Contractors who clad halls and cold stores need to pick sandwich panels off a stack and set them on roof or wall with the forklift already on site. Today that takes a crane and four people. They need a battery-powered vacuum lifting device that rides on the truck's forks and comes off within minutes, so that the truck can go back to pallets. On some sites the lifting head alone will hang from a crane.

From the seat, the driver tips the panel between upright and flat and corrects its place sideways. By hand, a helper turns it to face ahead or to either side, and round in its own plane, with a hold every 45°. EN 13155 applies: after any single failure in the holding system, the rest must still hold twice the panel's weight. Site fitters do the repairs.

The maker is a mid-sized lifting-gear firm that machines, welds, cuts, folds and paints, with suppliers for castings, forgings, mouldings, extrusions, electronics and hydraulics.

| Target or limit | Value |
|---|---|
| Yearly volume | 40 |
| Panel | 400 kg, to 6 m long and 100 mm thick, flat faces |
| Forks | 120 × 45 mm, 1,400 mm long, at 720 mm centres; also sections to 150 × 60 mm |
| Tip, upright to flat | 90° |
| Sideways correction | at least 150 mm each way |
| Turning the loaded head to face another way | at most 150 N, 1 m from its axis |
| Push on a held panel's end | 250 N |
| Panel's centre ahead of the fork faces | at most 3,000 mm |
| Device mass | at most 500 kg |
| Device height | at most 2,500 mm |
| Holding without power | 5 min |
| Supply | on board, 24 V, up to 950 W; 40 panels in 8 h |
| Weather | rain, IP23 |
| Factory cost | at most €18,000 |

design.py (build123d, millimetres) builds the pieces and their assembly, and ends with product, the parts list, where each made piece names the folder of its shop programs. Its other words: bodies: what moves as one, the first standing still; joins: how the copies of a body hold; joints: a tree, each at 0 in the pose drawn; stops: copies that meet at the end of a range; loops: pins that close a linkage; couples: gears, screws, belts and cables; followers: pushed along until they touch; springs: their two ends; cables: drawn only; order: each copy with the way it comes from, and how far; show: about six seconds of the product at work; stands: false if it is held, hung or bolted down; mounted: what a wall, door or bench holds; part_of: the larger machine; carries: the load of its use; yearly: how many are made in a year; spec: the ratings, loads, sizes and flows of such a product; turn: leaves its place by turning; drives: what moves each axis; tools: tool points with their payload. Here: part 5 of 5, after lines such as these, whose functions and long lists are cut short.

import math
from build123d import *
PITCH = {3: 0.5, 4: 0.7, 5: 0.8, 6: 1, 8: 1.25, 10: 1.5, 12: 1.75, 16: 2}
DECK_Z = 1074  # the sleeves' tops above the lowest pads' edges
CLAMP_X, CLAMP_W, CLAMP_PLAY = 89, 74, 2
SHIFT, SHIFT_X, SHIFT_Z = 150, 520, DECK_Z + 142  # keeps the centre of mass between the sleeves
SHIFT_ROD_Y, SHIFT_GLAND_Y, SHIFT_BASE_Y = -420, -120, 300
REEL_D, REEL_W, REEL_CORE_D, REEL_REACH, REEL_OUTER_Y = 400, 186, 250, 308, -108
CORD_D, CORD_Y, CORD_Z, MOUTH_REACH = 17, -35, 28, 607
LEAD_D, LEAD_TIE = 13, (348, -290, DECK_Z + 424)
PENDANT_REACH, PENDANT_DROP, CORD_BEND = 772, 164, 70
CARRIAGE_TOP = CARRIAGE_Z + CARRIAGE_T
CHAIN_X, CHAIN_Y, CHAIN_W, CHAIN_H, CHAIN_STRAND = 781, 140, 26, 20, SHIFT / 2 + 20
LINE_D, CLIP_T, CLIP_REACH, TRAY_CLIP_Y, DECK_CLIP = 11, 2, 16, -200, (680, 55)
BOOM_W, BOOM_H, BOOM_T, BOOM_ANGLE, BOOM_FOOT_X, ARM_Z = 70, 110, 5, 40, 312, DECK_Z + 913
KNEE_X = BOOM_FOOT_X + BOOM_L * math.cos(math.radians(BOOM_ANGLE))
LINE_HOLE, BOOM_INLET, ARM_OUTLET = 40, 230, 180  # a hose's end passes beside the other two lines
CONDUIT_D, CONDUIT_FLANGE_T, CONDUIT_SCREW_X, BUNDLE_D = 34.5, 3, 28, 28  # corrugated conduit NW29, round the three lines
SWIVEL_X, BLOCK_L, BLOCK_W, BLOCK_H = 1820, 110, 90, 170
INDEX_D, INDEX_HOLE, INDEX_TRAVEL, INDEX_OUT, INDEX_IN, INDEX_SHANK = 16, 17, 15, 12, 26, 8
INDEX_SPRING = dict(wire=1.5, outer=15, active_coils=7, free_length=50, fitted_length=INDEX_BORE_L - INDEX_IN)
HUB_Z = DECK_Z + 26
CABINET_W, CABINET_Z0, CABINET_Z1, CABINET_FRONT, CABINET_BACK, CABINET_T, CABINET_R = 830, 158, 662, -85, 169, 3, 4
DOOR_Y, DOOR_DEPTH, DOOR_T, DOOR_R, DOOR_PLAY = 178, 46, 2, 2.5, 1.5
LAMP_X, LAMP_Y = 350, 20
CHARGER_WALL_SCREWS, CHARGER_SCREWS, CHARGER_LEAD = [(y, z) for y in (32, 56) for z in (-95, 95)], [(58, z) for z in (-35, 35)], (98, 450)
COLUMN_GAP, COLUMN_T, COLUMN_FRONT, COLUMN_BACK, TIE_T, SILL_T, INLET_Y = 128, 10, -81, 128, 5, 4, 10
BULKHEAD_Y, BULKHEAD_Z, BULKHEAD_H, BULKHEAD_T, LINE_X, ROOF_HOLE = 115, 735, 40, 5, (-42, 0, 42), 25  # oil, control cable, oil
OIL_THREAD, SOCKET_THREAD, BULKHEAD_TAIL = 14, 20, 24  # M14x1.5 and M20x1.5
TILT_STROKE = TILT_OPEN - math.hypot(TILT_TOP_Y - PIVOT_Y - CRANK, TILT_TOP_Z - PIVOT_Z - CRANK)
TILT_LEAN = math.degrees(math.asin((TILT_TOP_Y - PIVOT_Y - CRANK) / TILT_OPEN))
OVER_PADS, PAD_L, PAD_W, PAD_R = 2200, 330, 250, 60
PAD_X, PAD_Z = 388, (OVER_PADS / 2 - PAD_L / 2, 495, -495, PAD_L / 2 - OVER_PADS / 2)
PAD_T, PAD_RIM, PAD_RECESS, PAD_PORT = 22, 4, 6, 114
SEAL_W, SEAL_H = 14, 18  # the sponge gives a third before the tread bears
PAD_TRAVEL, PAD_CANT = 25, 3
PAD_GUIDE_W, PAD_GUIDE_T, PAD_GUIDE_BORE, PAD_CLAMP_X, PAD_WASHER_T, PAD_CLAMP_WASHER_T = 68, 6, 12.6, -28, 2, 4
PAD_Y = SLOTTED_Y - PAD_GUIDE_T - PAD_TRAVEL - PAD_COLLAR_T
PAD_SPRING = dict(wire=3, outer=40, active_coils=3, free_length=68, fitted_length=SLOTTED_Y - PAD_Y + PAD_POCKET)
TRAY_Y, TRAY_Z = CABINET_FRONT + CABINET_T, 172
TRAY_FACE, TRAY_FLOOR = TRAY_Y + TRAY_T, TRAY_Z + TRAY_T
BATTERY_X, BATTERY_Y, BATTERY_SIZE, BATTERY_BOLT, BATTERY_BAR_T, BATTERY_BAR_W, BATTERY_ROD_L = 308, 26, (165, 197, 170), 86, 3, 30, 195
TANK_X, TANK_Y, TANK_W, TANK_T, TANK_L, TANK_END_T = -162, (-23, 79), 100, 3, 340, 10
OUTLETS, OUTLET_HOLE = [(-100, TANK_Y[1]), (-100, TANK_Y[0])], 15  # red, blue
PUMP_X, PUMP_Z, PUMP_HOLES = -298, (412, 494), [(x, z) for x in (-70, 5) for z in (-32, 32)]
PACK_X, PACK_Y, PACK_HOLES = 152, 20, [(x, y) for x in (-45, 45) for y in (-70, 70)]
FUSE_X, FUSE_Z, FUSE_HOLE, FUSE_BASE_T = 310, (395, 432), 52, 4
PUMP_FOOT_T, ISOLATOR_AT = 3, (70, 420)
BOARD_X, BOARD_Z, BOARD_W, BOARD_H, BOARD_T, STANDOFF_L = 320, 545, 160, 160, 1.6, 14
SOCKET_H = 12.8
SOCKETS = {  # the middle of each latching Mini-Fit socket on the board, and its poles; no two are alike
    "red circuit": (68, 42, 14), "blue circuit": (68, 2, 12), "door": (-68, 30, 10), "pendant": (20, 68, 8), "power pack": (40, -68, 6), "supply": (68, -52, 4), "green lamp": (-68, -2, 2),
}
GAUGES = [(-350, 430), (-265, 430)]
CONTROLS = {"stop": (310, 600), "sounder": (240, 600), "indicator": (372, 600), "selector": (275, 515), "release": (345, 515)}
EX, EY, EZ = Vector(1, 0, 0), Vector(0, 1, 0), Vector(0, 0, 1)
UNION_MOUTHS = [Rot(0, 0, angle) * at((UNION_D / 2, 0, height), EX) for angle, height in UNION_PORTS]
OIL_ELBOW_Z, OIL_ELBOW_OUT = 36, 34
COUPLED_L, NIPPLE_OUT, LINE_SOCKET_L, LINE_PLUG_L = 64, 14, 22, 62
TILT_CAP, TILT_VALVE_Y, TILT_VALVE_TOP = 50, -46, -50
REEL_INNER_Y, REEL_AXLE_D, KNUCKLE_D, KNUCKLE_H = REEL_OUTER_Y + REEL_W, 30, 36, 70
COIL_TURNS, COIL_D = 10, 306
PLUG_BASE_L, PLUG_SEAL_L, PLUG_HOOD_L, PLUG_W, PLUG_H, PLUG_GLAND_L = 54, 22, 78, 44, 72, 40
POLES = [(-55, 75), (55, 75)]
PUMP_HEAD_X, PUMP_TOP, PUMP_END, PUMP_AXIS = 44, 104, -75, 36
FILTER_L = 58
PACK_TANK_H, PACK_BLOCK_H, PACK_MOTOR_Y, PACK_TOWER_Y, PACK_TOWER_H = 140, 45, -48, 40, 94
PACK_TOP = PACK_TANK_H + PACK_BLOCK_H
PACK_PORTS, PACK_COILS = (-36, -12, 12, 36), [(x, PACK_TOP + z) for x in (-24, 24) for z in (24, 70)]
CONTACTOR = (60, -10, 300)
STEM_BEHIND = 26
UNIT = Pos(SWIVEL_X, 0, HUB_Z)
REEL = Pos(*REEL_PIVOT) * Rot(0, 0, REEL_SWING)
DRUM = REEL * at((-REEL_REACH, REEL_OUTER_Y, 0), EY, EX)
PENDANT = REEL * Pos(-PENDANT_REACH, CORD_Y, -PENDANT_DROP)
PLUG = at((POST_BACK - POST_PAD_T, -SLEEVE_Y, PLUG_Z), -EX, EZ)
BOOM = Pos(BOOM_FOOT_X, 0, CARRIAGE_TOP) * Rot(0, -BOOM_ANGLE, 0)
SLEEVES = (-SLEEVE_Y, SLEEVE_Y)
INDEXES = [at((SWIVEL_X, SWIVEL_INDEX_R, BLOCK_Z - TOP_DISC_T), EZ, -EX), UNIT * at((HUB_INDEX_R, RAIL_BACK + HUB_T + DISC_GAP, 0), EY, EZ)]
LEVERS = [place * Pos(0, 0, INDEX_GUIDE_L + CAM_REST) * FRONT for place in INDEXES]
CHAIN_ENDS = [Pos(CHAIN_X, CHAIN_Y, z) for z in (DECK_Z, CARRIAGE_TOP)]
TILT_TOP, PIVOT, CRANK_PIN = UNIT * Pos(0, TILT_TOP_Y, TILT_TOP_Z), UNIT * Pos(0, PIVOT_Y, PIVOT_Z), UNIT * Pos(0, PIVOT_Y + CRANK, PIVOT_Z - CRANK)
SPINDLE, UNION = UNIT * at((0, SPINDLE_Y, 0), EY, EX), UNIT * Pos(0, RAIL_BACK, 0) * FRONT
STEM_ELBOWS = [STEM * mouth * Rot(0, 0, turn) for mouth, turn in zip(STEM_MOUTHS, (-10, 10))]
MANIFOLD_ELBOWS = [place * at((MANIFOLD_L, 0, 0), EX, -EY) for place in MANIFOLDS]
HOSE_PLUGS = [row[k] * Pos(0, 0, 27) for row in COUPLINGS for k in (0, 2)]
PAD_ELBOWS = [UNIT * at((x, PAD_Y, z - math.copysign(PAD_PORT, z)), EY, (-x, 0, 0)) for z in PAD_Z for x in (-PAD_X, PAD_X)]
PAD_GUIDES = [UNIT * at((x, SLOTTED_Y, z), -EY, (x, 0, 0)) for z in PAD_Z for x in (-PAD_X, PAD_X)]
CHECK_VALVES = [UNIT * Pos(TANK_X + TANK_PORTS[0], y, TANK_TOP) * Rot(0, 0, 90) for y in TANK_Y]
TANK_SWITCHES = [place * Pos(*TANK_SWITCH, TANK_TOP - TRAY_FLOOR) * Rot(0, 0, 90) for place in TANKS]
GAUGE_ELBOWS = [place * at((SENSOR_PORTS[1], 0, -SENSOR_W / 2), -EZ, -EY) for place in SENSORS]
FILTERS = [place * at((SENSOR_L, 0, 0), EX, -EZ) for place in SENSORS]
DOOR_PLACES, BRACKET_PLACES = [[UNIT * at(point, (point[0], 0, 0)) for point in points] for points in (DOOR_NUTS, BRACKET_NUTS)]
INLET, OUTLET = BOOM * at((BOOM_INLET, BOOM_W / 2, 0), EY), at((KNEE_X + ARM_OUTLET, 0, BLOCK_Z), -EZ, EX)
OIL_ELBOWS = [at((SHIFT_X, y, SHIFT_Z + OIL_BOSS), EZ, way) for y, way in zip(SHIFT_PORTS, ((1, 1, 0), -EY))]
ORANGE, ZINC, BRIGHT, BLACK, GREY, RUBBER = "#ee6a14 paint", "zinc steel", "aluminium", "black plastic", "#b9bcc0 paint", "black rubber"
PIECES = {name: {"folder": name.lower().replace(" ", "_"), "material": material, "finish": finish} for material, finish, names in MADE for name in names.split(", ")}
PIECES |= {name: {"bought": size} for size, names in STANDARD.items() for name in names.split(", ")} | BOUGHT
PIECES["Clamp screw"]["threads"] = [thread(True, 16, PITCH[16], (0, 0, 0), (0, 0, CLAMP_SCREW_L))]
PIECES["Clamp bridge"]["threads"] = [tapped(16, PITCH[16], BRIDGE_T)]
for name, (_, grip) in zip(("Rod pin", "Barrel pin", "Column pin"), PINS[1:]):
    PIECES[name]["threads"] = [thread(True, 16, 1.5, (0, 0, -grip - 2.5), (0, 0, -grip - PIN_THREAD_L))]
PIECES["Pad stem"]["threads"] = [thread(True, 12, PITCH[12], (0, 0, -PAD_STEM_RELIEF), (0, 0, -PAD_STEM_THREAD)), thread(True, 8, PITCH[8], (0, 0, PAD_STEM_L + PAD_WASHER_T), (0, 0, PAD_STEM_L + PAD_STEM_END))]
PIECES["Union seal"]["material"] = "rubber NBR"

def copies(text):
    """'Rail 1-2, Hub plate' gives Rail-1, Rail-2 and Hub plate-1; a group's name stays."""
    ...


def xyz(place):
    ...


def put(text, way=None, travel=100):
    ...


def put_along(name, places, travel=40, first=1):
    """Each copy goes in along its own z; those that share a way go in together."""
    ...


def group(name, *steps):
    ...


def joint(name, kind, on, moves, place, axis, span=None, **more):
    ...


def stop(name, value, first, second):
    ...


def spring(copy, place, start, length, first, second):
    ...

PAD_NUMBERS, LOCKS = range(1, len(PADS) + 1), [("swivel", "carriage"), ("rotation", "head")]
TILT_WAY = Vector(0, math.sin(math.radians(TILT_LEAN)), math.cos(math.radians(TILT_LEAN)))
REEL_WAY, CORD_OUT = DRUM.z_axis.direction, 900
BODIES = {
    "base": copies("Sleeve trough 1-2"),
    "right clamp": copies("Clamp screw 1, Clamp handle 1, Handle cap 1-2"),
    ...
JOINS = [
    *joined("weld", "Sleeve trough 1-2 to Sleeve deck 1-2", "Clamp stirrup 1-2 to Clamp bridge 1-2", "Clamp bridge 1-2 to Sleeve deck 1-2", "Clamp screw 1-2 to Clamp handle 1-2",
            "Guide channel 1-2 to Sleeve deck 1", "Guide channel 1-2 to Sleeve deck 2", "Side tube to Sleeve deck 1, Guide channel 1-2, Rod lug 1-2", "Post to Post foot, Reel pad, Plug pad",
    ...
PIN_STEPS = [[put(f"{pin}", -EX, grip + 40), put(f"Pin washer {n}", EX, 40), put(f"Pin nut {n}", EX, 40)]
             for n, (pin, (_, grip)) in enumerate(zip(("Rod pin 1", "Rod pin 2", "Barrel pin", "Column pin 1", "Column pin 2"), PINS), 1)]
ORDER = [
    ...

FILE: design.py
    group("vacuum bay", put("Vacuum tray"), put("Tray grommet 1-2", EZ, 20), put("Tray stud 1-8", -EY), put("Pump motor 1-2, Pump head 1-2", EY), put("Tray nut 1-8", EY)),
    group("cabinet", put("Cabinet shell"), put("Clinch nut 1-4", EX, 40), *put_along("Rivet nut", DOOR_PLACES), put("Cabinet roof 1-2, Vacuum floor, Hydraulic floor", EY, 260), put("Charger grommet", -EX),
          put("Hose gland 1-2", -EZ), put("Gland nut 1-2", EZ),
          put("Charger bracket", -EX), put("Bracket screw 1-4", -EX), put("Charger, Charger cover", EY), put("Charger screw 1-2", -EY)),
    group("door", put("Cabinet door"), put("Door gasket", -EY), put("Gauge 1-2, Gauge dial 1-2", EY), put("Stop button, Sounder, Charge indicator, Suction selector, Release button", EY),
          put("Gauge nut 1-2, Ring nut 4-8", -EY), put("Door grip 1-2", EY), put("Grip screw 1-4", -EY)),
    group("basic unit", put("Column plate 1"), put("Column web", EX), put("Column rear web", EX), put("Column tie", EX), put("Column bulkhead", EX), put("Column plate 2", EX), put("Column sill", -EZ, 20), put("Roof grommet 1-3", EZ, 20),
          put("Oil coupling 1-2, Oil nipple 1-2, Line socket, Line plug", EY, 40), put("Bulkhead nut 1-2, Socket nut", -EY, 30), put("Hose nut 1-2", -EY, 30), put("Hose nut 3-4", EY, 30),
          put("Tilt barrel, Tilt rod", -TILT_WAY, 660), *PIN_STEPS[3],
          put("@vacuum bay", -EX), put("@hydraulic bay", EX), put("Tray bolt 1-3", -EX), put("Tray bolt 4-6", EX), put("Battery 1-2", EY, 250), {"put": copies("Battery clamp 1-2"), "path": [[0, 0, 23], [0, 220, 0]]},
          put("Battery rod 1-4", -EZ, 200), put("Battery nut 1-4", -EZ, 20), put("Battery nut 5-8", EZ, 12), put("@blue store", EY, 250), put("@red store", EY, 150), put("Reservoir screw 1-4, Port plug 2-3", -EZ),
          put("Oil tank, Valve block, Hydraulic motor, Oil valve coil 1-4", EY, 250), put("Power pack screw 1-4", -EZ), put("@cabinet", -EY, 270), put("Cabinet screw 1-9, Cabinet bolt 1-2", -EY),
          put("Red lamp base, Red lamp, Green lamp base, Green lamp", EZ), put("Ring nut 1-2", -EZ, 30), put("Isolator", EX), put("Ring nut 3", -EX, 30),
          put("@door", EY), put("Door screw 1-2", -EX), put("Door screw 3-4", EX),
          put("@traverse", -EY, 300), *PIN_STEPS[4], *PIN_STEPS[1]),
    group("coupling pins", put("Coupling pin 1-2"), put("Pin loop 1-2", EX)),
    group("clamps", put("Clamp screw 1-2"), put("Clamp handle 1-2", EZ), put("Handle cap 1, Handle cap 3", -EX), put("Handle cap 2, Handle cap 4", EX)),
    put("Sleeve trough 1-2"), put("Clamp stirrup 1-2", EZ), put("Sleeve deck 1-2", EZ), put("Clamp bridge 1-2", EZ), put("Guide channel 1-2", EZ), put("Side tube", EZ), put("Rod lug 1-2", EZ), put("Chain tray", EZ),

    put("Sleeve bead 1-4, Sleeve bead 9-12, Mouth bead 1, Mouth bead 3, Bridge bead 1, Bridge bead 3, Tube bead 1-3", -EY, 20),
    put("Sleeve bead 5-8, Sleeve bead 13-16, Mouth bead 2, Mouth bead 4, Bridge bead 2, Bridge bead 4", EY, 20), put("Chain end 1, Cable clip 1", EZ, 30), put("Chain screw 1-3", EZ, 30),
    put("Side tube plug 1", -EX, 20), put("Side tube plug 2", EX), put("@carriage", EY, 800), put("Guide end 1-2", EY), put("Guide end screw 1-4", EY),
    put("Shift barrel, Shift rod", EY, 950), *PIN_STEPS[0], *PIN_STEPS[2], put("Oil elbow 1-2", EZ, 20), put("@post", EZ), put("Post bolt 1-4", EZ),
    put("Plug base", -EX), put("Plug screw 1-4", -EX), put("Plug gland 2", -EZ), put("Plug lever, Plug hood, Plug gland 1", -EX),
    put("Reel bracket, Reel frame, Reel drum, Reel coil, Reel screw 1-5, Roller screw 1-2, Cable stop", -EX), put("Reel bolt 1-4", -EX, 20),
    put("Pendant lid, Pendant base, Pendant gland, Pendant legend, Pendant button 1-6, Pendant selector", -EX),
    put("@basic unit", -EZ, 200), put("@coupling pins", EX, 220), {"put": copies("Linch pin 1-2"), "path": [[0, 0, 46], [-80, 0, 0]]}, put("Fork blade 1-2", -EX, 1200), put("@clamps", EZ),
]


def on(body, place, *points):
    return [(body, (place * Pos(*point)).position) for point in points]


def cable(d, finish, stations):
    return {"d": d, "finish": finish, "through": [[body, xyz(point), xyz(way.normalized())] for body, point, way in stations]}


def laid(d, finish, corners, radius=None):
    """Straight from corner to corner, with bends of the radius or as wide as fits."""
    points = [point for _, point in corners]
    legs = [b - a for a, b in zip(points, points[1:])]
    wanted = [0] + [(radius or 3.5 * d) * math.tan(math.radians(a.get_angle(b)) / 2) for a, b in zip(legs, legs[1:])] + [0]
    fits = [min(1, leg.length / (a + b or 1)) for leg, a, b in zip(legs, wanted, wanted[1:])]
    stations = [(corners[0][0], points[0], legs[0])]
    for k, (body, point) in enumerate(corners[1:-1], 1):
        back = wanted[k] * min(fits[k - 1], fits[k])
        stations += [(body, point - legs[k - 1].normalized() * back, legs[k - 1]), (body, point + legs[k].normalized() * back, legs[k])]
    stations.append((corners[-1][0], points[-1], legs[-1]))
    return cable(d, finish, [a for a, b in zip(stations, stations[1:]) if (a[1] - b[1]).length > 2] + stations[-1:])


def hung(d, finish, stations, start, end):
    """A free loop through the stations, which leaves along start and arrives along end."""
    points = [point for _, point in stations]
    ways = [start] + [(b - a).normalized() + (c - b).normalized() for a, b, c in zip(points, points[1:], points[2:])] + [end]
    return cable(d, finish, [(body, point, way) for (body, point), way in zip(stations, ways)])


def spliced(*runs):
    """One line of several runs, with a free bight from each to the next."""
    return {**runs[0], "through": [station for run in runs for station in run["through"]]}


def inside(*points):
    return on("unit", UNIT, *points)


def plugged(name, lane, along=0):
    """Out of a socket of the board, at a place along it, as far as the lane at that y."""
    x, y, _ = SOCKETS[name]
    x, y = (x, y + along) if abs(x) > abs(y) else (x + along, y)
    return inside(*[(BOARD_X - x, depth, BOARD_Z + y) for depth in (TRAY_Y + STANDOFF_L + BOARD_T + SOCKET_H, lane)])


def door_lead(name, along):
    """With a meander that lets the door come 250 back, for a hand to pull the one plug."""
    (x, z), side, level = CONTROLS[name], BOARD_X - SOCKETS["door"][0], BOARD_Z + SOCKETS["door"][1] + along
    return laid(4, LEAD, plugged("door", 0, along) + inside((side - 115, 0, level), (side - 115, 42, level), (side, 42, level), (side, 85, level), (x, 125, z), (x, DOOR_BACK, z)))


def bay_lead(colour, along, y, z, *rest):
    """From a circuit's socket, through the column's upper windows into the vacuum bay."""
    return laid(4, LEAD, plugged(f"{colour} circuit", y, along) + inside((110, y, z), (-90, y, z), *rest))


def riser(finish, x, level, tail, start):
    """Through the column's window at that level and through its roof, to the back of a coupling."""
    return laid(LINE_D, finish, start + inside((100, INLET_Y, level), (x, INLET_Y, level), (x, INLET_Y, BULKHEAD_Z), (x, BULKHEAD_Y - tail, BULKHEAD_Z)), 45)


def bight(d, finish, side, rise, start, end):
    """From behind the couplings in a free loop to the arm's underside; side and rise are its place in the bundle."""
    outlet, level = KNEE_X + ARM_OUTLET - side, HUB_Z + 756 - rise
    column = inside((side, 290, BULKHEAD_Z - rise), (side, 305, BULKHEAD_Z - rise))
    arm = on("carriage", Pos(), (outlet + 20, rise + 90, level), (outlet, rise, level))
    return spliced(laid(d, finish, start + column, 45), laid(d, finish, arm + end, 70))


def umbilical(finish, x, reach, side, rise, end):
    """One of the adapter's three lines: from its coupling through conduit, arm and boom."""
    start = inside((x, BULKHEAD_Y + reach, BULKHEAD_Z), (x, BULKHEAD_Y + reach + 18, BULKHEAD_Z))
    arm = on("carriage", Pos(), (KNEE_X + ARM_OUTLET - side, rise, ARM_Z - side), (KNEE_X, rise, ARM_Z - side))
    return bight(LINE_D, finish, side, rise, start, arm + on("carriage", BOOM, (BOOM_INLET + rise, rise - 10, -side), (BOOM_INLET + rise, 110, -side)) + end)


def pad_hose(n, plug, finish, *points):
    end = math.copysign(1, PAD_Z[(n - 1) // 2])
    stations = on("traverse", HOSE_PLUGS[plug], (0, 0, 20)) + on("traverse", UNIT, *points) + on(f"pad {n}", PAD_ELBOWS[n - 1], (30, 0, 15))
    return hung(8, finish, stations, EZ * end, -PAD_ELBOWS[n - 1].x_axis.direction)


def hub_hose(mouth, elbow, finish):
    return laid(12, finish, on("traverse", UNION * mouth, (0, 0, 36), (0, 0, 66)) + on("traverse", elbow, (94, 0, 15), (30, 0, 15)), 60)


RED, BLUE, LEAD = "#c01818 plastic", "#2a62c9 plastic", "grey plastic"
DOOR_BACK, POLE_Y, POLE_Z = DOOR_Y - STEM_BEHIND, BATTERY_Y + POLES[0][1], TRAY_FLOOR + BATTERY_SIZE[2] + 12
POLE_X = [side * BATTERY_X + x for side in (-1, 1) for x, _ in POLES]  # minus, plus, minus, plus
FUSE_IN, FUSE_OUT, CHARGE_IN, CHARGE_OUT = [(FUSE_X + x, TRAY_FACE + 38, z) for z in FUSE_Z for x in (25, -25)]
ISOLATOR_IN, ISOLATOR_OUT = [(CABINET_W / 2 - STEM_BEHIND, ISOLATOR_AT[0] + y, ISOLATOR_AT[1]) for y in (-4, 4)]
CONTACTOR_IN = (PACK_X + CONTACTOR[0], PACK_Y + CONTACTOR[1] + 12, TRAY_FLOOR + CONTACTOR[2] - 10)
MOTOR_MINUS = (PACK_X, PACK_Y + PACK_MOTOR_Y + 54, TRAY_FLOOR + PACK_TOP + 135)
PORTS = [(PACK_X + x, PACK_Y + PACK_TOWER_Y, TRAY_FLOOR + PACK_TOP + PACK_TOWER_H + 18) for x in PACK_PORTS]
TILT_BARREL = TILT_TOP * Rot(-TILT_LEAN, 0, 0)
CORD_HANG = REEL * Pos(-PENDANT_REACH, CORD_Y, CORD_Z - CORD_BEND)
LOWER_STRAND, UPPER_STRAND = [on(body, place, (0, 0, CHAIN_H / 2), (0, CHAIN_STRAND, CHAIN_H / 2)) for body, place in zip(("base", "carriage"), CHAIN_ENDS)]
TIED = on("base", Pos(*LEAD_TIE), (-LEAD_D / 2, 0, 0), (LEAD_D / 2, 0, 0))
CLIP_Z, SWITCH_LEAD = LINE_D / 2 + CLIP_T, (0, -22, 41)
# Rails: 24 V from two 12 V 40 Ah batteries, through the 80 A fuse and the isolator; 33 A of it to the hydraulic motor at the relief valve's 89 bar (10 mm2), 8 A to the board (2.5 mm2).
#   Behind its 15 A inlet fuse the board has a fuse each for the red circuit (5 A), the blue circuit (5 A), the warnings (2 A) and the controls (5 A), so that no one fault takes both circuits or the alarm.
#   The charger feeds the batteries ahead of the isolator, through its own 20 A fuse (2.5 mm2).
# Vacuum: each reservoir's switch runs its pump (2.5 A) by a MOSFET. Each valve (0.35 A) stays where its last pulse put it; at release it vents the pads and shuts the reservoir off.
#   The vacuum button (the pendant's lowest, or the door's) alone gives suction. It releases only while the other hand holds the selector against its spring.
#   Button and selector each pull in a relay of their own, and the contacts lie in series ahead of the valves; the controller has no part in it.
#   The selector must come first, so that a short between the two cores gives suction; its relay then holds until the button is let go.
# Motion: each of the pendant's four other buttons feeds its oil valve coil (0.8 A) and, by a diode and the relay of the selector's work position, the contactor.
#   The stop button feeds all selectors and buttons, and the only live core of the pendant's cable: it cuts shift, tilt and release, and leaves vacuum and warnings working.
# Warnings: the controller (5 V, 10 mA) reads the four vacuum switches, the 24 V and its 9 V block, and drives lamps and sounder; it also sounds if a button or selector sticks.
#   When the 24 V fails the block feeds controller and sounder, with 6.9 V at the 7.5 V at which it is reported flat.
#   Every lead runs from a socket of the board
CABLES = [
    laid(8, RED, inside((POLE_X[1], POLE_Y, POLE_Z), (POLE_X[1], POLE_Y, 392), (-215, 163, 392), (215, 163, 392), (POLE_X[2], POLE_Y, 392), (POLE_X[2], POLE_Y, POLE_Z))),
    laid(8, RED, inside((POLE_X[3], POLE_Y, POLE_Z), (POLE_X[3], POLE_Y, FUSE_Z[0]), (FUSE_IN[0], 10, FUSE_Z[0]), FUSE_IN)),
    laid(8, RED, inside(FUSE_OUT, (FUSE_OUT[0], 20, FUSE_Z[0]), (335, *ISOLATOR_IN[1:]), ISOLATOR_IN)),
    laid(8, RED, inside(ISOLATOR_OUT, (300, *ISOLATOR_OUT[1:]), (CONTACTOR_IN[0], 66, CONTACTOR_IN[2]), CONTACTOR_IN)),
    laid(3.5, RED, inside((FUSE_OUT[0], FUSE_OUT[1], FUSE_Z[0] + 2), (FUSE_OUT[0], -25, FUSE_Z[0] + 2), (FUSE_OUT[0], -25, FUSE_Z[1]), CHARGE_OUT)),
    laid(8, RUBBER, inside(MOTOR_MINUS, (PACK_X, 163, MOTOR_MINUS[2]), (-230, 163, MOTOR_MINUS[2]), (POLE_X[0], POLE_Y, 480), (POLE_X[0], POLE_Y, POLE_Z))),
    laid(4, RED, plugged("supply", 50, -2) + inside((CONTACTOR_IN[0], 50, CONTACTOR_IN[2]), CONTACTOR_IN)),
    laid(4, RUBBER, plugged("supply", 56, 2) + inside((PACK_X + 40, 56, MOTOR_MINUS[2] + 8), (PACK_X, 50, MOTOR_MINUS[2]), MOTOR_MINUS)),
    *[laid(3.5, finish, inside((-CABINET_W / 2 - 4, CHARGER_LEAD[0], CHARGER_LEAD[1] + z), (-390, CHARGER_LEAD[0], CHARGER_LEAD[1] + z), *rest)) for finish, z, rest in (
        (RUBBER, -1.8, [(POLE_X[0] - 4, POLE_Y, 420), (POLE_X[0] - 4, POLE_Y, POLE_Z)]),
        (RED, 1.8, [(-300, 115, 478), (-225, 170, 478), (240, 170, 478), (CHARGE_IN[0], 0, FUSE_Z[1]), CHARGE_IN]))],
    *[door_lead(name, 4 * k) for k, name in enumerate(("selector", "release", "sounder", "stop", "indicator"), -2)],
    laid(4, LEAD, plugged("green lamp", LAMP_Y) + inside((LAMP_X, LAMP_Y, 600), (LAMP_X, LAMP_Y, CABINET_Z1 - STEM_BEHIND))),
    laid(4, LEAD, plugged("power pack", -15, 5) + inside((PACK_X + CONTACTOR[0] + 20, -15, TRAY_FLOOR + CONTACTOR[2]))),
    *[laid(4, LEAD, plugged("power pack", 20, along) + inside((232, 148, TRAY_FLOOR + z + rise), (PACK_X + x, 148, TRAY_FLOOR + z), (PACK_X + x, PACK_Y + PACK_TOWER_Y + 67, TRAY_FLOOR + z)))
      for along, (x, z), rise in zip((-5, -2.5, 0, 2.5), PACK_COILS, (24, 24, 0, 0))],
    bay_lead("red", 12, 30, 606, (-130, 30, 650), (-270, 30, 650), (-305, LAMP_Y, 606), (-LAMP_X, LAMP_Y, 606), (-LAMP_X, LAMP_Y, CABINET_Z1 - STEM_BEHIND)),
    bay_lead("red", 6, 42, 600, (-125, 36, 634), (-228, 36, 634), (-228, TANK_Y[1] - 22, 634)),
    bay_lead("red", 0, 36, 594, (-120, 28, 622), (-185, 28, 616), (-185, TANK_Y[1] - 31, 616)),
    bay_lead("blue", 0, 30, 588, (-120, 34, 612), (-185, 34, 616), (-185, TANK_Y[0] + 31, 616)),
    bay_lead("blue", 8, 30, 598, (-125, 24, 642), (-228, 24, 634), (-228, TANK_Y[0] + 22, 634)),
    *[bay_lead(colour, along, y, 586, *[xyz(UNIT.inverse() * switch * Pos(SWITCH_LEAD) * Pos(0, -out, 0)) for out in (22, 0)])
      for colour, along, y, switch in zip(("blue", "red"), (4, -6), (24, 44), TANK_SWITCHES)],
    *[bay_lead(colour, -9, y, 580, (-150, y, 578), (-300, y, 578), (PUMP_X + PUMP_END + 12, y, z + 50), (PUMP_X + PUMP_END + 12, y, z), (PUMP_X + PUMP_END + 12, TRAY_FACE + 2 * PUMP_AXIS, z))
      for colour, y, z in (("blue", 36, PUMP_Z[1]), ("red", 42, PUMP_Z[0]))],

    # The conduit round the three lines across the swivel, and the energy chain, whose links are drawn as a cord
    bight(CONDUIT_D, RUBBER, 0, 0, [], on("carriage", OUTLET, (0, 0, -8))),
    spliced(laid(CHAIN_H, BLACK, UPPER_STRAND), laid(CHAIN_H, BLACK, LOWER_STRAND[::-1])),

    # Control cable: board, connector on the column, boom, energy chain, plug on the post, slip ring, drum, pendant
    riser(LEAD, LINE_X[1], 578, 14, plugged("pendant", INLET_Y)),
    spliced(umbilical(LEAD, LINE_X[1], LINE_SOCKET_L + LINE_PLUG_L, 0, -7, on("carriage", Pos(), (585, 110, DECK_Z + 215), (600, DECK_CLIP[1], CARRIAGE_TOP + CLIP_Z), (CHAIN_X, DECK_CLIP[1], CARRIAGE_TOP + CLIP_Z)) + UPPER_STRAND),
            laid(LINE_D, LEAD, LOWER_STRAND[::-1] + on("base", Pos(), (CHAIN_X, 0, DECK_Z + CLIP_Z), (CHAIN_X, -300, DECK_Z + CLIP_Z)) + on("base", PLUG, (-200, 0, 32), (-PLUG_H / 2 - PLUG_GLAND_L, 0, 32)), 60)),
    spliced(hung(LEAD_D, RUBBER, on("base", REEL, (-REEL_REACH, REEL_INNER_Y + 82, -104)) + on("base", Pos(0, 0, DECK_Z), (468, -298, 416), (478, -322, 325), (428, -330, 254), (363, -318, 291)) + TIED[:1], -EZ, EZ),
            hung(LEAD_D, RUBBER, on("base", Pos(*LEAD_TIE), (-24, -36, 80), (-6, 0, 120), (16, 36, 80)), EZ, -EZ),
            hung(LEAD_D, RUBBER, TIED[1:] + on("base", Pos(0, 0, DECK_Z), (415, -302, 354), (508, -338, 348)) + on("base", PLUG, (0, 0, PLUG_BASE_L + PLUG_SEAL_L + PLUG_HOOD_L + PLUG_GLAND_L)), -EZ, EX)),
    laid(2.5, "light grey plastic", on("base", Pos(*LEAD_TIE), (-22, 0, 0), *[(x * (LEAD_D + 1), y * (LEAD_D / 2 + 1), 0) for x, y in ((-1, -1), (1, -1), (1, 1), (-1, 1), (-1, 0))])),  # cable tie
    laid(CORD_D, RUBBER, on("base", REEL, (-REEL_REACH - 60, CORD_Y, COIL_D / 2 - 1), (-MOUTH_REACH + 55, CORD_Y, CORD_Z), (-PENDANT_REACH, CORD_Y, CORD_Z)) + on("pendant", PENDANT, (0, 0, 0)), CORD_BEND),

    # Oil hoses
    *[laid(11, RUBBER, inside(port, (*port[:2], 548), (60, y, 548)) + on("tilt barrel", TILT_BARREL, (x, TILT_VALVE_Y, 62), (x, TILT_VALVE_Y, TILT_VALVE_TOP + 18))) for port, x, y in zip(PORTS, (12, -12), (36, 24))],
    *[riser(RUBBER, x, level, BULKHEAD_TAIL, inside(port, (*port[:2], level))) for port, x, level in zip(PORTS[2:], LINE_X[::2], (566, 590))],
    *[umbilical(RUBBER, x, COUPLED_L + BULKHEAD_TAIL, side, 4, on("carriage", Pos(), *rest) + on("shift barrel", elbow, (80, 0, OIL_ELBOW_Z), (OIL_ELBOW_OUT, 0, OIL_ELBOW_Z)))
      for x, side, elbow, rest in zip(LINE_X[::2], (-6, 6), OIL_ELBOWS, ([(585, 110, SHIFT_Z + 70)], []))],

    # Vacuum hoses: pump to check valve, gauge, filter to rotary union (round the tilt pivot, behind the column's plate), union to manifold, manifold to pad
    laid(9, BLUE, inside((PUMP_X + PUMP_HEAD_X, TRAY_FACE + PUMP_TOP, PUMP_Z[1]), (PUMP_X + PUMP_HEAD_X, 58, PUMP_Z[1]), (-236, 52, 556), (-175, 48, 556)) + on("unit", CHECK_VALVES[0], (66, 0, 62), (22, 0, 62))),
    laid(9, RED, inside((PUMP_X + PUMP_HEAD_X, TRAY_FACE + PUMP_TOP, PUMP_Z[0]), (PUMP_X + PUMP_HEAD_X, 90, PUMP_Z[0]), (-228, 142, 520)) + on("unit", CHECK_VALVES[1], (66, 0, 62), (22, 0, 62))),
    *[laid(6, finish, on("unit", elbow, (26, 0, 13), (46, 0, 13)) + inside(*rest, (x, 125, z), (x, DOOR_BACK, z))) for finish, elbow, (x, z), rest in zip((BLUE, RED), GAUGE_ELBOWS, GAUGES, ([(-320, 50, 540), (-330, 48, 400)], [(-300, 120, 545), (-290, 66, 400)]))],
    laid(10, BLUE, on("unit", FILTERS[0], (0, 0, FILTER_L), (0, 0, FILTER_L + 66)) + inside((-390, 42, 562), (-300, 30, 564), (-100, 30, 564), (-100, OUTLETS[1][1], 470), (*OUTLETS[1], 90), (-104, -42, 0))
         + on("head", UNIT, (-104, -42, -198), (-42, 16, -198), (-42, 16, -90)) + on("head", STEM_ELBOWS[1], (76, 0, 13), (26, 0, 13)), 32),
    laid(10, RED, on("unit", FILTERS[1], (0, 0, FILTER_L), (0, 0, FILTER_L + 50)) + inside((-374, 152, 578), (-100, 152, 552), (-100, OUTLETS[0][1], 430), (*OUTLETS[0], 90), (-90, -28, 0))
         + on("head", UNIT, (-90, -28, -180), (-55, 28, -180)) + on("head", STEM_ELBOWS[0], (66, 0, 13), (26, 0, 13)), 32),
    *[hub_hose(UNION_MOUTHS[mouth], MANIFOLD_ELBOWS[elbow], finish) for mouth, elbow, finish in ((0, 0, RED), (2, 1, BLUE), (1, 2, RED), (3, 3, BLUE))],
    pad_hose(1, 1, RED, (-120, -210, 450), (-112, -210, 540), (-96, -232, 650), (-146, -270, 755), (-240, -285, 812)),
    pad_hose(2, 0, RED, (-90, -208, 450), (-100, -198, 540), (-115, -205, 650), (-80, -215, 770), (22, -250, 851), (120, -280, 848), (245, -287, 812)),
    pad_hose(3, 2, BLUE, (45, -240, 385), (-46, -278, 452), (-190, -284, 455), (-290, -288, 398)),
    pad_hose(4, 3, BLUE, (144, -242, 390), (184, -280, 462), (240, -287, 422), (300, -288, 386)),
    pad_hose(5, 6, BLUE, (40, -240, -372), (-70, -266, -436), (-190, -284, -448), (-290, -288, -396)),
    pad_hose(6, 7, BLUE, (146, -242, -385), (192, -278, -452), (246, -287, -412), (305, -288, -384)),
    pad_hose(7, 4, RED, (-54, -210, -450), (-50, -208, -545), (-38, -230, -776), (-115, -272, -876), (-215, -285, -882), (-300, -288, -830)),
    pad_hose(8, 5, RED, (-122, -206, -450), (-100, -196, -545), (-17, -205, -741), (72, -245, -872), (155, -284, -900), (225, -287, -838), (300, -288, -820)),
]

product = {
    "name": "Fork-mounted vacuum lifter for sandwich panels",
    "yearly": 40,
    "pieces": PIECES,
    "bodies": BODIES,
    "joins": JOINS,
    "joints": [
        joint("shift", "slide", "base", "carriage", (SHIFT_X, 0, SHIFT_Z), EY, (-SHIFT, SHIFT)),
        joint("shift cylinder", "hinge", "base", "shift rod", (SHIFT_X, SHIFT_ROD_Y, SHIFT_Z), EX),
        joint("shift stroke", "slide", "shift rod", "shift barrel", (SHIFT_X, SHIFT_GLAND_Y, SHIFT_Z), EY, (-SHIFT, SHIFT)),
        *[joint(f"{name} lock", "slide", body, f"{name} bolt", place, place.z_axis.direction, (0, INDEX_TRAVEL)) for (name, body), place in zip(LOCKS, INDEXES)],
        *[joint(f"{name} lever", "hinge", f"{name} bolt", f"{name} lever", place, place.z_axis.direction, (-27, 180), holds_by=[f"Index lever-{n}", f"Index guide-{n}"])
          for n, (name, _), place in zip((1, 2), LOCKS, LEVERS)],
        joint("swivel", "hinge", "carriage", "unit", (SWIVEL_X, 0, ARM_Z), EZ, (0, 180), after={"swivel lever": 180}, holds_by=["Index pin-1", "Yoke disc-1"]),
        joint("tilt", "hinge", "unit", "head", PIVOT, EX, (0, 90), holds_by=["Tilt barrel-1", "Tilt rod-1"]),
        joint("tilt cylinder", "hinge", "unit", "tilt barrel", TILT_TOP, EX),
        joint("tilt stroke", "slide", "tilt barrel", "tilt rod", CRANK_PIN, TILT_WAY, (0, round(TILT_STROKE, 2))),
        # It turns all round with the unit facing forward; swivelled aside, the traverse would meet the sleeves.
        joint("rotation", "hinge", "head", "traverse", SPINDLE, EY, after={"swivel lever": 180, "swivel": 90, "rotation lever": 180}, holds_by=["Index pin-2", "Hub plate-1"]),
        # A pad cants as far about its other axis, with one stem further in than the other
        *[joint(f"pad {n}", "turn-slide", "traverse", f"pad {n}", place * Pos(0, 0, PAD_GUIDE_T / 2), EY, about=xyz(EZ), range={"slide": [0, PAD_TRAVEL], "turn": [-PAD_CANT, PAD_CANT]},
                after={f"pad {n}.slide": 2})
          for n, place in zip(PAD_NUMBERS, PAD_GUIDES)],
        *[joint(name, "screw", "base", name, (CLAMP_X, y, DECK_Z), EZ, (0, 9000), pitch=PITCH[16], comes_out=True) for name, y in zip(("right clamp", "left clamp"), SLEEVES)],
        joint("reel", "hinge", "base", "drum", DRUM, REEL_WAY, (0, 360), holds_by=["Reel frame-1", "Reel drum-1"]),
        joint("cord", "cord", "base", "pendant", CORD_HANG, -EZ, (0, CORD_OUT)),
    ],
    "stops": [
        *[stop(name, value, "Shift rod-1", "Shift barrel-1") for name in ("shift", "shift stroke") for value in (-SHIFT, SHIFT)],
        *[stop("swivel", value, "Stop pin-1", "Boom disc-1") for value in (0, 180)],
        *[stop("tilt stroke", value, "Tilt rod-1", "Tilt barrel-1") for value in (0, round(TILT_STROKE, 2))],
        *[stop(name, value, f"{piece}-{n}", f"Index guide-{n}") for n, name in ((1, "swivel lock"), (2, "rotation lock")) for value, piece in ((0, "Index lever"), (INDEX_TRAVEL, "Index pin"))],
        *[stop(f"pad {n}.slide", value, *pair) for n in PAD_NUMBERS for value, pair in ((0, (f"Pad stem washer-{2 * n}", f"End plate-{n}")), (PAD_TRAVEL, (f"Pad stem-{2 * n}", f"Pad guide-{n}")))],
    ],
    "loops": [{"between": ["tilt rod", "head"], "at": xyz(CRANK_PIN), "axis": [1, 0, 0]}, {"between": ["shift barrel", "carriage"], "at": [SHIFT_X, SHIFT_BASE_Y, SHIFT_Z], "axis": [1, 0, 0]}],
    "couples": [{"follows": "cord", "drive": "reel", "ratio": CORD_OUT / 360, "drum": "Reel drum-1"}],
    "followers": [{"joint": f"{name} lock", "between": [f"Index lever-{n}", f"Index guide-{n}"], "toward": -1} for n, (name, _) in enumerate(LOCKS, 1)],
    "springs": [
        *[spring(f"Index spring-{n}", place, INDEX_IN, INDEX_SPRING["fitted_length"], *bodies) for n, place, bodies in zip((1, 2), INDEXES, (("swivel bolt", "carriage"), ("rotation bolt", "head")))],
        *[spring(f"Pad spring-{n}", place, 0, PAD_SPRING["fitted_length"], "traverse", f"pad {n}") for n, place in zip(PAD_NUMBERS, PAD_GUIDES)],
    ],
    "drives": [  # at 1.5 l/min; peak is at the relief valve's 89 bar less the seals' friction, and the brakes are check and load-holding valves
        {"joint": "shift", "by": ["Shift rod-1", "Shift barrel-1"], "rated": 6700, "peak": 7400, "speed": 20, "brake": True},  # pulling; the slides take 5.8 kN at full load
        {"joint": "tilt", "by": ["Tilt barrel-1", "Tilt rod-1"], "rated": 1700, "peak": 1850, "speed": 5, "brake": True},  # raising, near upright, where the load asks the most and the crank's lever is at least 112
    ],
    "tools": [{"on": "Hub plate-1", "at": [SWIVEL_X, PAD_Y - PAD_T + PAD_RECESS - SEAL_H, HUB_Z], "payload_kg": 400}],
    "cables": CABLES,
    "order": ORDER,
    "show": [
        {"move": {"swivel lever": 180}, "seconds": 0.2},
        {"move": {"swivel": 90}, "seconds": 1.1},
        {"move": {"swivel lever": 0}, "seconds": 0.2},
        {"move": {"tilt": 90}, "seconds": 1.1},
        {"move": {f"pad {n}.slide": PAD_TRAVEL for n in PAD_NUMBERS}, "seconds": 0.3},
        {"light": True, "seconds": 0.3},
        {"move": {"tilt": 0, **{f"pad {n}.slide": 0 for n in PAD_NUMBERS}}, "seconds": 1.1},
        {"move": {"rotation lever": 180}, "seconds": 0.2},
        {"move": {"rotation": 90}, "seconds": 0.9},
        {"move": {"rotation lever": 0}, "seconds": 0.2},
        {"move": {"shift": SHIFT}, "seconds": 0.6},
        {"move": {"shift": -SHIFT}, "seconds": 0.9},
    ],
    "carries": [{"on": copies("Pad plate 1-8"), "newtons": 3920}],
    "stands": False,
    "mounted": copies("Fork blade 1-2"),
    "part_of": "forklift truck",
    "spec": {
        "grams": 400000, "size": [None, None, OVER_PADS], "volts": 24, "watts": 950, "ip": 23,
        "flows": [{"of": "air", "bar": 0.85, "in": xyz(UNION * UNION_MOUTHS[mouth] * Pos(0, 0, -7)), "out": xyz(elbow * Pos(0, 0, -12)), "bore": 4} for mouth, elbow in zip((0, 2), STEM_ELBOWS)],
    },
}
